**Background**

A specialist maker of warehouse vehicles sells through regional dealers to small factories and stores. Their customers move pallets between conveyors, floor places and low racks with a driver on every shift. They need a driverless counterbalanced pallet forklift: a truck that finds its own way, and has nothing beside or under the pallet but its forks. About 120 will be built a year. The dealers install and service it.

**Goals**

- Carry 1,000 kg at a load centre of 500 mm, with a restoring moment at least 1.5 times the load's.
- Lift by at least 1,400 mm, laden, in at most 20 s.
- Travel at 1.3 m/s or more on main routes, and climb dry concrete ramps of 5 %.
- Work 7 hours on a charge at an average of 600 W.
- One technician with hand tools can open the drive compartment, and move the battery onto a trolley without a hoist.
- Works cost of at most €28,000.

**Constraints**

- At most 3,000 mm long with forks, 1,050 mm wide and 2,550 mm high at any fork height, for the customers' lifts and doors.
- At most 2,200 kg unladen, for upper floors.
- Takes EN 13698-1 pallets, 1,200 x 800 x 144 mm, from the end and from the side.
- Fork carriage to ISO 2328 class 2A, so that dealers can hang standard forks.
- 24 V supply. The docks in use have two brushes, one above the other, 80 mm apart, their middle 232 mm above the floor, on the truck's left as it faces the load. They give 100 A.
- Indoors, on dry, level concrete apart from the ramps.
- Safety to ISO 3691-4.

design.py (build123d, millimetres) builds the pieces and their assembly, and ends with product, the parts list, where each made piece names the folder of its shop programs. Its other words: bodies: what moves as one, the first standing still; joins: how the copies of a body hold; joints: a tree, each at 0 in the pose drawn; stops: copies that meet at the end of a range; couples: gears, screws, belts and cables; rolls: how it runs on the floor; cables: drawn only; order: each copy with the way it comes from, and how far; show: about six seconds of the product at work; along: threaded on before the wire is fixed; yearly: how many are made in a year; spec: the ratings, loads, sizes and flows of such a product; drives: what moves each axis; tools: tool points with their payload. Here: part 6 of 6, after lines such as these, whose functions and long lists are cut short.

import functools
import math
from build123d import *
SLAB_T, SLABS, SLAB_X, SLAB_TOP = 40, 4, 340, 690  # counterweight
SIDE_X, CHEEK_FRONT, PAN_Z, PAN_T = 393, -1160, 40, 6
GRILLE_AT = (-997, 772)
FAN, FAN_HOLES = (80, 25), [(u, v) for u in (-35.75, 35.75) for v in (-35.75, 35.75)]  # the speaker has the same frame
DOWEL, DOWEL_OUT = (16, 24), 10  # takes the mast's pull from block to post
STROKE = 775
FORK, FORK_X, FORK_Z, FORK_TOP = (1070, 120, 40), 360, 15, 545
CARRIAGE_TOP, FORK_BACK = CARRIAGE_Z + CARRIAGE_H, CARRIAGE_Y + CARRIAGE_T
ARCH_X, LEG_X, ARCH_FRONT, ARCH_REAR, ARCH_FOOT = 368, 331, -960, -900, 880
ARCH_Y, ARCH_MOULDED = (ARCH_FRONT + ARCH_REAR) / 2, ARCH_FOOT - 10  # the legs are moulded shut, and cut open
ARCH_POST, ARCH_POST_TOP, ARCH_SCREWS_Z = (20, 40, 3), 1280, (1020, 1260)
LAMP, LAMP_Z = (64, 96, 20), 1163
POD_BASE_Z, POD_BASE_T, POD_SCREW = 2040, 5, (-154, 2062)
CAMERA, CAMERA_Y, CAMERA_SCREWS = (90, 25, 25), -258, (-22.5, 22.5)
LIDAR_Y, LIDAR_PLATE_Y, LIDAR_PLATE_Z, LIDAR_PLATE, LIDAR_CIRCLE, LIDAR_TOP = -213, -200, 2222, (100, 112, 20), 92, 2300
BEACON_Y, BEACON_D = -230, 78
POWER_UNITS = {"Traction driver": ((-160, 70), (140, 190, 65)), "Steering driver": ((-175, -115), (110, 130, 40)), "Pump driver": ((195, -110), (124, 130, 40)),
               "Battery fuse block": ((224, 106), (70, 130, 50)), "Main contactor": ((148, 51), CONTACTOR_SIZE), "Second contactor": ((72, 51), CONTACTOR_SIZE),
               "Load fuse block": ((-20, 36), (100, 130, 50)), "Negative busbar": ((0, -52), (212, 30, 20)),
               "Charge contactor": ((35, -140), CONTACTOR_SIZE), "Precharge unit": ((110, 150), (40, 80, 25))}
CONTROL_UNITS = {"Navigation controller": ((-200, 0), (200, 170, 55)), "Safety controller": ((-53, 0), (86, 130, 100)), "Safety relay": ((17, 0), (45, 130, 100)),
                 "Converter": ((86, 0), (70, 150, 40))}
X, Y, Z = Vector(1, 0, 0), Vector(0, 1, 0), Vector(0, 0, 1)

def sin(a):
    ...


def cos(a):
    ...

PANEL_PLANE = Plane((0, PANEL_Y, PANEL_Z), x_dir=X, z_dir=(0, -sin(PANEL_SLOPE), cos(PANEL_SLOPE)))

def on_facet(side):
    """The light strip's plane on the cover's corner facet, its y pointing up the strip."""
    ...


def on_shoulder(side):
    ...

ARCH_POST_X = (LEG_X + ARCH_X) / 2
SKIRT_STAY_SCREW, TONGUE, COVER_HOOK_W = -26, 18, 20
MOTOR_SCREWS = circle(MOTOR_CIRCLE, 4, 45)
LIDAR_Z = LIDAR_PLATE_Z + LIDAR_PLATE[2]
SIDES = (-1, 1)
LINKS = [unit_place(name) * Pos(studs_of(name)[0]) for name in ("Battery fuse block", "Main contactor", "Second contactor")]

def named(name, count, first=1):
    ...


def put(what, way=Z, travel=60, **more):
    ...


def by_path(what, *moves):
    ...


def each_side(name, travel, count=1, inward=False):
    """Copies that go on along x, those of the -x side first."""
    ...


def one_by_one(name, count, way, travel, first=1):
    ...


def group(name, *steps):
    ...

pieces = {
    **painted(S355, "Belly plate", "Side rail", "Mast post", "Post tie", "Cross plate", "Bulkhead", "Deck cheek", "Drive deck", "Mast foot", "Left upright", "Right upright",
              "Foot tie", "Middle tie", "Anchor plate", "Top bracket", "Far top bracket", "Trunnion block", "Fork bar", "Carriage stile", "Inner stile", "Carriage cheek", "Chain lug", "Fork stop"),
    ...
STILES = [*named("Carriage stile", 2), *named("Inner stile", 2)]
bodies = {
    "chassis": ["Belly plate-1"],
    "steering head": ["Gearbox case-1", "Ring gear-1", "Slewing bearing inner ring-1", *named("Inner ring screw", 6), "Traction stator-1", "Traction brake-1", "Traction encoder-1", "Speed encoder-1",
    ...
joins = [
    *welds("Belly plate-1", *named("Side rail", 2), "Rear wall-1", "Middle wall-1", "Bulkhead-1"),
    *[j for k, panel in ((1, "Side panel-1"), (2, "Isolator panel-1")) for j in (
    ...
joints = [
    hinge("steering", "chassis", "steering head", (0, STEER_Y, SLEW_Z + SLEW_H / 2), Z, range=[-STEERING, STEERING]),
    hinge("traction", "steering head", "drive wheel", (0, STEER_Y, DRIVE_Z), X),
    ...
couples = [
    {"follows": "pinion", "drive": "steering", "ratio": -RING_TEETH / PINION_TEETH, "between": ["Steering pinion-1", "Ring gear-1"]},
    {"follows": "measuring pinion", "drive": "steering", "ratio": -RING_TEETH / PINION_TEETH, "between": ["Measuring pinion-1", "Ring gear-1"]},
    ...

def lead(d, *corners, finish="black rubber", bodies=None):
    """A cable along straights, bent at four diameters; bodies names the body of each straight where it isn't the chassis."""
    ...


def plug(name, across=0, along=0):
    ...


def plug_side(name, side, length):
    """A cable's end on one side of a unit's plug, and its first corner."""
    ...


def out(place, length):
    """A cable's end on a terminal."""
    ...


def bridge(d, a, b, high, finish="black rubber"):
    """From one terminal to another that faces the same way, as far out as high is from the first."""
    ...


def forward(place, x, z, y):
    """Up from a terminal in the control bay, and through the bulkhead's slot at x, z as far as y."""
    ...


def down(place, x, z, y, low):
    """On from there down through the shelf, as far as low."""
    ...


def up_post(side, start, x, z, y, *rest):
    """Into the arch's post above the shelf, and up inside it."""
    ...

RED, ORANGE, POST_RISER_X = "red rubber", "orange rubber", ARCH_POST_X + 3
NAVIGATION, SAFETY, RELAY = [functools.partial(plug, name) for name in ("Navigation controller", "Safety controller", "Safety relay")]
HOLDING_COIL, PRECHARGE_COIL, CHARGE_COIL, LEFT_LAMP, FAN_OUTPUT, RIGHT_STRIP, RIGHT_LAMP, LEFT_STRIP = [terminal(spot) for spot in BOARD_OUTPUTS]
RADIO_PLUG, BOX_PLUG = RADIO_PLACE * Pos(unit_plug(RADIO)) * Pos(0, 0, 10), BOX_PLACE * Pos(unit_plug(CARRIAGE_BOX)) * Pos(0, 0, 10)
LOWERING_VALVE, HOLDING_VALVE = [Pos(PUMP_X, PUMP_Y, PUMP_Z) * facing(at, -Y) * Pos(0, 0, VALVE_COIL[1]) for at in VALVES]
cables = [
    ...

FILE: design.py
    lead(7, *out(RADIO_PLUG * Pos(-7, 0, 0), 32), (0, LIDAR_Y, 2146), (0, LIDAR_Y, LIDAR_Z)), lead(4, *out(RADIO_PLUG * Pos(7, 0, 0), 18), (50, -210, 2132), (0, BEACON_Y + 4, 2132), (0, BEACON_Y, POD_BASE_Z)),
    lead(4, *out(RADIO_PLUG, 24), (60, -235, 2138), (40, CAMERA_Y - 8, 2138), (CAMERA[1] / 2, CAMERA_Y - 10, 2138)),
    # Output board
    bridge(5, HOLDING_COIL, RELAY(9, 4), 112),
    lead(5, *down(RELAY(9, -4), 124, 843, -931, 775), (255, -1110, 606), *out(HOLDING_VALVE, 13)[::-1]),
    lead(4, *down(PRECHARGE_COIL, 117, 861, -918, 821), (20, -945, 776), *out(plug("Precharge unit"), 12)[::-1]),
    lead(4, *down(CHARGE_COIL, 160, 843, -916, 443), (-28, -941, 439), *plug_side("Charge contactor", 1, 25)[::-1]),
    lead(4, *forward(FAN_OUTPUT, 222, 842, -922), (235, -945, 805), (300, -1030, 805), (SIDE_X - FAN[1], GRILLE_AT[0] - 33, GRILLE_AT[1] + 25)),
    *[lead(4, *up_post(s, start, x, z, ARCH_Y + 4, (s * POST_RISER_X, ARCH_Y + 4, LAMP_Z - 50), (s * (ARCH_POST_X - 4), ARCH_Y, LAMP_Z), (s * ARCH_X, ARCH_Y, LAMP_Z)))
      for s, start, x, z in ((-1, LEFT_LAMP, -130, 871), (1, RIGHT_LAMP, 225, 880))],
]

PANEL_WAY = PANEL_PLANE.z_dir
order = [
    # Chassis weldment
    put("Belly plate-1"), *each_side("Side rail", 100), put(named("Rail cap", 2), -Y, 20), put("Bulkhead-1", -Y), put("Rear wall-1", Z, 200), put("Middle wall-1", Z, 200), put(named("Mast post", 2), Y, 500),
    put("Cross plate-1", Z, 200), put("Post tie-1", -Y), *each_side("Mudguard", 150), *each_side("Stub axle", 200), put(named("Battery runner", 2), Z, 800), put("Lid bar-1"),
    put("Side panel-1", -X), put("Isolator panel-1", X), *each_side("Latch pin", 60), put(named("Deck cheek", 2), -Y), put("Drive deck-1", -Y, 400), put("Shelf-1", -Y),
    *[step for s, side, studs in zip(SIDES, ("Charging side", "Plain side"), ("Speaker stud", "Fan stud"))
      for step in (group(side, put(f"{side}-1"), put(named(studs, 4), s * X, 40)), put(f"@{side}", s * X))],
    put([*named("Arch post", 2), "Console pillar-1", *named("Panel stay", 2)]),
    # Cable ways and battery rollers
    put("Conduit-1", -Y, 520), put(named("Bulkhead edge trim", 2), Y, 30), put("Battery edge trim-1", Y, 20), put(named("Shelf edge trim", 2), Z, 15), put(named("Deck grommet", 3), Z, 35),
    *[put([*named("Battery roller stud", 4, first), *named("Battery roller", 4, first)], way, 30) for first, way in ((1, Y), (5, -Y))],
    # Load wheels
    *[step for k, s in enumerate(SIDES, 1) for step in (
        group(f"wheel {k}", put(f"Wheel hub-{k}"), put([f"Load tyre-{k}", f"Tyre band-{k}"], -s * X, 100), put(f"Tyre retainer-{k}", -s * X, 20), put(named("Retainer screw", 6, 6 * k - 5), -s * X, 20),
              put([f"Wheel bearing outer ring-{2 * k - 1}", f"Wheel bearing inner ring-{2 * k - 1}"], -s * X, 40), put(f"Bearing spacer-{k}", s * X, 80),
              put([f"Wheel bearing outer ring-{2 * k}", f"Wheel bearing inner ring-{2 * k}"], s * X, 60)),
        put(f"@wheel {k}", s * X, 120), put(f"Axle nut-{k}", s * X, 40), put(f"Hub cap-{k}", s * X, 20), put(named("Hub cap screw", 3, 3 * k - 2), s * X, 20))],
    # Charging contacts, then the drive and its steering
    group("charger", put("Charging block-1"), put(named("Charging plate", 2), -X, 20), put([*named("Charging plate screw", 2), *named("Terminal screw", 2)], -X),
          *[put(named(name, 2), X, 40) for name in ("Terminal sleeve", "Cable lug", "Terminal spring washer", "Terminal nut")]),
    put("@charger", -X), put(named("Charging block washer", 2), X, 10), put(named("Charging block screw", 2), X, 45),
    put("Fan-1", -X, 35), put(named("Stud nut", 4, 5), -X, 12),
    group("power pack", put("Oil tank-1"), put("Tank clamp-1", Z, 20), put("Pump manifold-1"), put("Pump motor-1"), put(named("Pump flange screw", 4), Z, 180), put("Pressure sensor-1", -Y, 30)),
    put("@power pack", -Y, 400), put(named("Pump screw", 2), -Y, 40),
    put("Home sensor-1", Z, 70), put("Home sensor nut-1", Z, 30), put("Home sensor nut-2", -Z, 30),
    group("drive", put(["Gearbox case-1", "Gearbox input-1", "Gearbox layshaft-1", "Gearbox output-1"]), put(["Drive wheel hub-1", "Drive tyre-1"], -X, 200), put(named("Drive wheel screw", 5), -X, 100),
          put("Ring gear-1"), put(["Slewing bearing inner ring-1", "Slewing bearing outer ring-1"]), put(named("Inner ring screw", 6), Z, 80),
          put(named("Dog spacer", 2), Z, 20), put("Stop dog-1"), put(named("Dog screw", 2), Z, 110)),
    put("@drive", -Z, 700), *one_by_one("Outer ring screw", 8, Z, 380),
    group("power panel", put("Power plate-1"), put([f"{name}-1" for name in POWER_UNITS], -Y), put(named("Power unit screw", 2 * len(POWER_UNITS)), -Y, 80),
          put(named("Power link", len(LINKS)), -Y, 20), *[put(named(name, 2 * len(LINKS)), -Y, 20) for name in ("Link spring washer", "Link nut")]),
    put("@power panel", -Y, 400), put(named("Power plate screw", 4), -Y, 30), put("Speaker-1", X, 15), put(named("Stud nut", 4), X, 12),

    by_path(["Traction stator-1", "Traction rotor-1", "Traction brake-1", "Traction encoder-1", "Speed encoder-1"], Z * 118, -Y * 350),
    *[by_path([f"Traction motor screw-{k}"], Z * 120, X * math.copysign(50, x), -Y * 350) for k, (x, _) in enumerate(MOTOR_SCREWS, 1)],
    by_path(["Steering angle encoder-1", "Measuring pinion-1"], Z * 90, -Y * 400), put(named("Angle encoder screw", 2), Z, 60),
    put(["Steering reducer case-1", "Steering reducer output-1", "Steering reducer input-1"], Z, 100), *one_by_one("Reducer screw", 4, Z, 150),
    put(["Steering stator-1", "Steering rotor-1"], Z, 50), *one_by_one("Servo screw", 4, Z, 200), put("Pinion key-1", (cos(10), sin(10), 0), 8), put("Steering pinion-1", -Z, 40),
    put("Pinion washer-1", -Z, 20), put("Pinion screw-1", -Z, 30), put("Home flag-1", Z, 40), put(named("Flag screw", 2), X, 20),
    put("Clamp arm-1", Z, 50), put(named("Clamp arm screw", 2), Z, 30), put("Cable clamp-1", Z, 30), put(named("Cable clamp screw", 2), Z, 80),
    put("Cable clamp-2", -Z, 20), put(named("Cable clamp screw", 2, 3), -Z, 70), put("Cover plug-1", Z, 30), put(named("Cover plug screw", 2), Z, 40),
    # Counterweight and controls
    put(named("Nose weight", 2), -Y, 250), put(named("Deck weight", 2), -Y, 250), put(named("Nose weight washer", 4), Z, 20), put(named("Nose weight screw", 4), Z, 250),
    put(named("Keel weight", 2), -Z, 130), put(named("Keel screw", 4), -Z, 130),
    *[put(slab, Z, 900) for slab in named("Counterweight slab", SLABS)], put(named("Slab washer", 2), Y, 40), put(named("Slab bolt", 2), Y, 280),
    group("controls", put("Control tray-1"), put([f"{name}-1" for name in CONTROL_UNITS]), put(named("Control unit screw", 2 * len(CONTROL_UNITS)), Z, 120),
          put(named("Board spacer", 4)), put("Output board-1"), put(named("Board screw", 4), Z, 30)),
    put("@controls", Z, 260), put(named("Control tray washer", 4), Z, 20), put(named("Control tray screw", 4), Z, 40),
    put(named("Socket spacer", 2), Z, 30), put("Battery socket-1", -Y, 20), put(named("Socket screw", 2), Z, 140), put("Battery isolator-1", -X, 40), put(named("Isolator screw", 4), X, 20),
    # Mast, carriage and cylinder
    group("switch", put("Mast switch-1"), put("Mast switch nut-2", -Y, 50)), put("@switch", -Y, 40), put("Mast switch nut-1", Y, 30),
    group("mast", put("Mast foot-1"), put(["Left upright-1", "Right upright-1"]), put(["Foot tie-1", "Middle tie-1"], -Y), put("Anchor plate-1", Y, 150), *each_side("Trunnion", 20),
          put("Top bracket-1", -X, 20), put("Far top bracket-1", X, 20), put("Top bar-1", -Y, 80), put("Pod base-1", -Y), put("Camera post-1"), put(named("Lidar pillar", 4)),
          put("Scanner bridge-1"), put(["Mast duct-1", "Energy chain lug-1"], X, 20), *each_side("Trunnion block", 60),
          put("Height encoder-1"), put(named("Height encoder screw", 2), Z, 80), put("Duct grommet-1", Y, 15), put("Bracket grommet-1", X, 35), put("Bar grommet-1", Z, 15),
          put(["Safety scanner-2", "Scanner window-2"], Y, 80), put(named("Scanner screw", 4, 5), -Z, 80)),
    put(named("Block dowel", 2), Z, 30), by_path(["@mast"], Z * (DOWEL_OUT + 5), Y * 300), put(named("Block screw", 4), Z, 90),
    put(named("Mast foot washer", 4), -Y, 20), put(named("Mast foot screw", 4), -Y, 55), put(named("Foot shim", 4), Z, 110),
    group("cylinder", put("Cylinder base-1"), put("Cylinder barrel-1", Z, 30),
          group("piston", put("Piston-1"), put("Piston seal-1", in_place="opened"), put(named("Guide ring", 2), Z, 60),
                group("rod", put("Piston rod-1"), put("Rod O-ring-1", in_place="opened")), put("@rod", Z, 30), put("Piston screw-1", -Z, 70)),
          put("@piston", Z, 900), group("gland", put("Cylinder gland-1"), put("Rod wiper-1", Z, 20)), put("@gland", Z, 160)),
    put("@cylinder", Z, 2100), put("Base washer-1", -Z, 10), put("Base screw-1", -Z, 30),
    group("port", put("Burst valve-1"), put("Port seal-1", Y, 15)), put("@port", -Y, 120), put("Breather-1", -X, 20),
    *[group(f"anchor {k}", put(f"Chain anchor-{k}"), put(f"Chain end-{k}", Z, 30), put(f"Anchor pin-{k}", X, 35), put(f"Split pin-{k}", in_place="opened"), put(f"Anchor upper nut-{k}", -Z, 90)) for k in (1, 2, 3, 4)],
    group("carriage", put("Fork bar-1"), put(STILES), put("Fork bar-2"), put(named("Carriage cheek", 2), -Y), put("Chain lug-1", -Y, 200),
          *each_side("Roller pin", 40, 2), put("Energy chain lug-2", -Y, 20), put("Fork switch plate-1", -Y, 20),
          put("Fork switch-1", Y, 50), put("Fork switch nut-1", Y, 30), put("Fork switch nut-2", -Y, 30), *each_side("Mast roller", 40, 2), put("Wire eye-1", -Z, 20), put("Pallet sensor-1", -Z, 20),
          put(named("Pallet sensor screw", 2), -Z, 30), put("Lug grommet-1", Z, 35), put("Carriage junction box-1", Z, 20), put(named("Junction box screw", 2), Z, 50),
          put(["@anchor 3", "@anchor 4"], Z, 140), put(named("Anchor nut", 2, 3), -Z, 40), put(named("Anchor lock nut", 2, 3), -Z, 30)),
    put("@carriage", Z, 2100), *each_side("Carriage stop screw", 50),
    put(named("Energy chain end", 2), Z, 40), put(named("Energy chain screw", 2), X, 30), put(named("Energy chain screw", 2, 3), -X, 30),
    put(["@anchor 1", "@anchor 2"], Z, 140), put(named("Anchor nut", 2), -Z, 55), put(named("Anchor lock nut", 2), -Z, 45),
    group("crosshead", put("Crosshead-1"), put("Sheave shaft-1", X, 160), put("Crosshead set screw-2", Y, 25),
          *[step for k, s in enumerate(SIDES, 1) for step in (
              group(f"sheave {k}", put(f"Sheave-{k}"), put([f"Sheave bearing outer ring-{k}", f"Sheave bearing inner ring-{k}"], s * X, 40), put(f"Sheave circlip-{k}", s * X, 20)),
              put(f"@sheave {k}", s * X, 50), put(f"Shaft washer-{k}", s * X, 20), put(f"Shaft screw-{k}", s * X, 30))]),
    put("@crosshead", Z, 60), put("Crosshead set screw-1", Y, 25), put("Tread plate-1", Z, 30), put("Tread grommet-1", Z, 20), put(named("Tread screw", 4), Z, 30),
    # Pod
    put("Radio-1"), put(named("Radio screw", 2), Z, 80), put("Beacon-1", -Z), put(named("Beacon screw", 2), Z, 30),
    put("Obstacle camera-1", -Y, 30), put(named("Camera screw", 2), Y, 30), put("Pod shell-1", Z, 200), *each_side("Pod screw", 20),
    put("Lidar plate-1"), put(named("Lidar plate screw", 4), Z, 30), put(["Navigation lidar-1", "Lidar window-1"]), put(named("Lidar screw", 3), Z, 40),
    # Bumper, skirt and arch; the cover goes on last, so that three screws open the drive bay
    group("bumper", put("Bumper pan-1"), put("Bumper rim-1", -Y, 600), put(named("Bumper lug", 2)), put("Slot guard-1"), put("Safety edge-1", -Y, 600), put(["Safety scanner-1", "Scanner window-1"]),
          put(named("Scanner screw", 4), Z, 80), group("skirt", put("Skirt-1"), put(named("Skirt stay", 2), Y, 100)), put("@skirt", Z, 300), put(named("Skirt screw", 2), Z, 20)),
    put("@bumper", -Y, 600), *each_side("Bumper washer", 30, 2), *each_side("Bumper screw", 100, 2), put(named("Bumper shim", 4), Z, 40),
    group("cover", put("Front cover-1"), put("Console-1", Y, 400), put("Button panel-1", PANEL_WAY, 20),
          put(["Emergency stop button-1", *named("Green button", 2), *named("Black button", 3), "White button-1", "Mode selector-1", "Key switch-1"], PANEL_WAY, 50),
          put(named("Button nut", 9), -PANEL_WAY, 40), put(named("Cover hook", 2), Y, 100), put("Cover junction box-1", -Z, 12),
          *[step for k, s in enumerate(SIDES, 1) for step in (
              put(f"Shoulder stop button-{k}", on_shoulder(s).z_dir, 50), put(f"Shoulder stop nut-{k}", -on_shoulder(s).z_dir, 40),
              put(f"Light strip-{k}", on_facet(s).z_dir, 20), put(named("Strip screw", 2, 2 * k - 1), -on_facet(s).z_dir, 20))]),
    *each_side("Post grommet", 20, inward=True), *each_side("Lamp grommet", 20),
    put("Screen arch-1", Z, 420), *each_side("Arch spacer", 20, len(ARCH_SCREWS_Z), inward=True),
    group("screen box", put("Screen panel-1"), *each_side("Seam strip", 10)), put("@screen box", -Y, 70), *each_side("Arch screw", 100, len(ARCH_SCREWS_Z), inward=True),
    *each_side("Screen grommet", 20, inward=True), put("Touchscreen-1", -Y, 70), put("Screen back-1", Y, 70),
    put(named("Screen screw", 4), Y, 20), *each_side("Lamp insert", 20, 2), *each_side("Side lamp", 20), *each_side("Lamp screw", 30, 2),
    by_path(["@cover"], Z * TONGUE, -Y * 450), put(named("Panel screw", 2), PANEL_WAY, 20), put("Console washer-1", Z, 25), put("Console screw-1", Z, 25),
    # Battery, lid and forks
    group("battery", put("Battery tray-1"), put("Battery tray side-1"), *each_side("Battery tray end", 20), put("Battery pack-1", Z, 700), put(named("Pack screw", 4), -Y, 25)),
    put("@battery", -X, 850), *each_side("Battery latch", 40), put(named("Latch screw", 2), Z, 25), by_path(["Battery plug-1"], Y * 80, Z * 200), put("Lid-1", Z, 60), put(named("Lid screw", 2), Z, 30),
    *[step for k, s in enumerate(SIDES, 1) for step in (
        group(f"fork {k}", put([f"Fork-{k}", f"Fork lead cover-{k}", *named("Fork hook", 2, 2 * k - 1)]), put(f"Fork tip sensor-{k}", Y, 40), put(named("Tip sensor screw", 2, 2 * k - 1), Y, 40)),
        put(f"@fork {k}", s * X, 150), put(f"Fork lock screw-{k}", Z, 50), by_path([f"Fork plug-{k}"], -Y * 40, s * X * 150), put(f"Fork stop-{k}", s * X, 20), put(named("Fork stop screw", 2, 2 * k - 1), s * X, 30))],
]

LOAD_CENTRE = 500
forks = [{"on": f"Fork-{k}", "at": [s * FORK_X, FORK_BACK + FORK[2] + LOAD_CENTRE, FORK_Z + FORK[2]], "payload_kg": 500} for k, s in enumerate(SIDES, 1)]

product = {
    "name": "Driverless counterbalanced pallet forklift, 1000 kg",
    "yearly": 120,
    "pieces": pieces,
    "bodies": bodies,
    "joins": joins,
    "joints": joints,
    "couples": couples,
    "stops": [{"joint": "ram", "at": 0, "between": ["Piston-1", "Cylinder base-1"]}, {"joint": "ram", "at": STROKE, "between": ["Piston-1", "Cylinder gland-1"]}],
    "rolls": {"along": [0, 1, 0], "wheels": [["traction", "Drive tyre-1"], ["load wheel 1", "Load tyre-1"], ["load wheel 2", "Load tyre-2"]], "driven_by": "traction"},
    # Traction: 4.9 N m x 24 x 0.93 at 2900 rpm, which is 1.45 m/s. Steering: 2.39 N m x 199 x 0.85 at 3000 rpm. Ram: bore 50 at 145 and 155 bar, less 3 % for its seal; 5.5 l/min.
    "drives": [{"joint": "traction", "by": ["Traction stator-1", "Traction rotor-1"], "rated": 110, "peak": 300, "speed": 725, "brake": True},
               {"joint": "steering", "by": ["Steering stator-1", "Steering rotor-1"], "rated": 400, "peak": 800, "speed": 90},
               {"joint": "ram", "by": ["Cylinder barrel-1", "Piston rod-1"], "rated": 27600, "peak": 29500, "speed": 46, "brake": True}],  # its brake is the holding valve
    "tools": forks,
    "cables": cables,
    "order": order,
    "show": [{"move": {"traction": -300}, "seconds": 1.2}, {"move": {"ram": STROKE}, "seconds": 1.8}, {"light": True, "seconds": 0.3}, {"move": {"traction": 0}, "seconds": 1},
             {"move": {"ram": 60}, "seconds": 1.2}, {"move": {"steering": 90}, "seconds": 0.8}, {"move": {"steering": 0}, "seconds": 0.6}],
    # Laden, 460 kg stay on the drive wheel. On 5 %, the steepest ramp that it is for, it needs a friction of 0.37 to stand and 0.48 to climb, with 215 N m for a minute at most;
    # so ramps are of dry concrete (0.6), and are driven with the load low. The relief valve lifts 1290 kg at most, which at 600 mm leaves 150 kg on the drive wheel.
    # The cylinder is proved at 1.5 times the relief pressure.
    "spec": {"grams": 1940000, "size": [950, 2706, 2300], "volts": 24, "watts": 600, "run_hours": 7,
             "loads": [{"in": "Cylinder barrel-1", "bar": 235}, *[{"on": tool["on"], "newtons": 9.81 * tool["payload_kg"], "way": [0, 0, -1], "at": tool["at"]} for tool in forks]]},
}
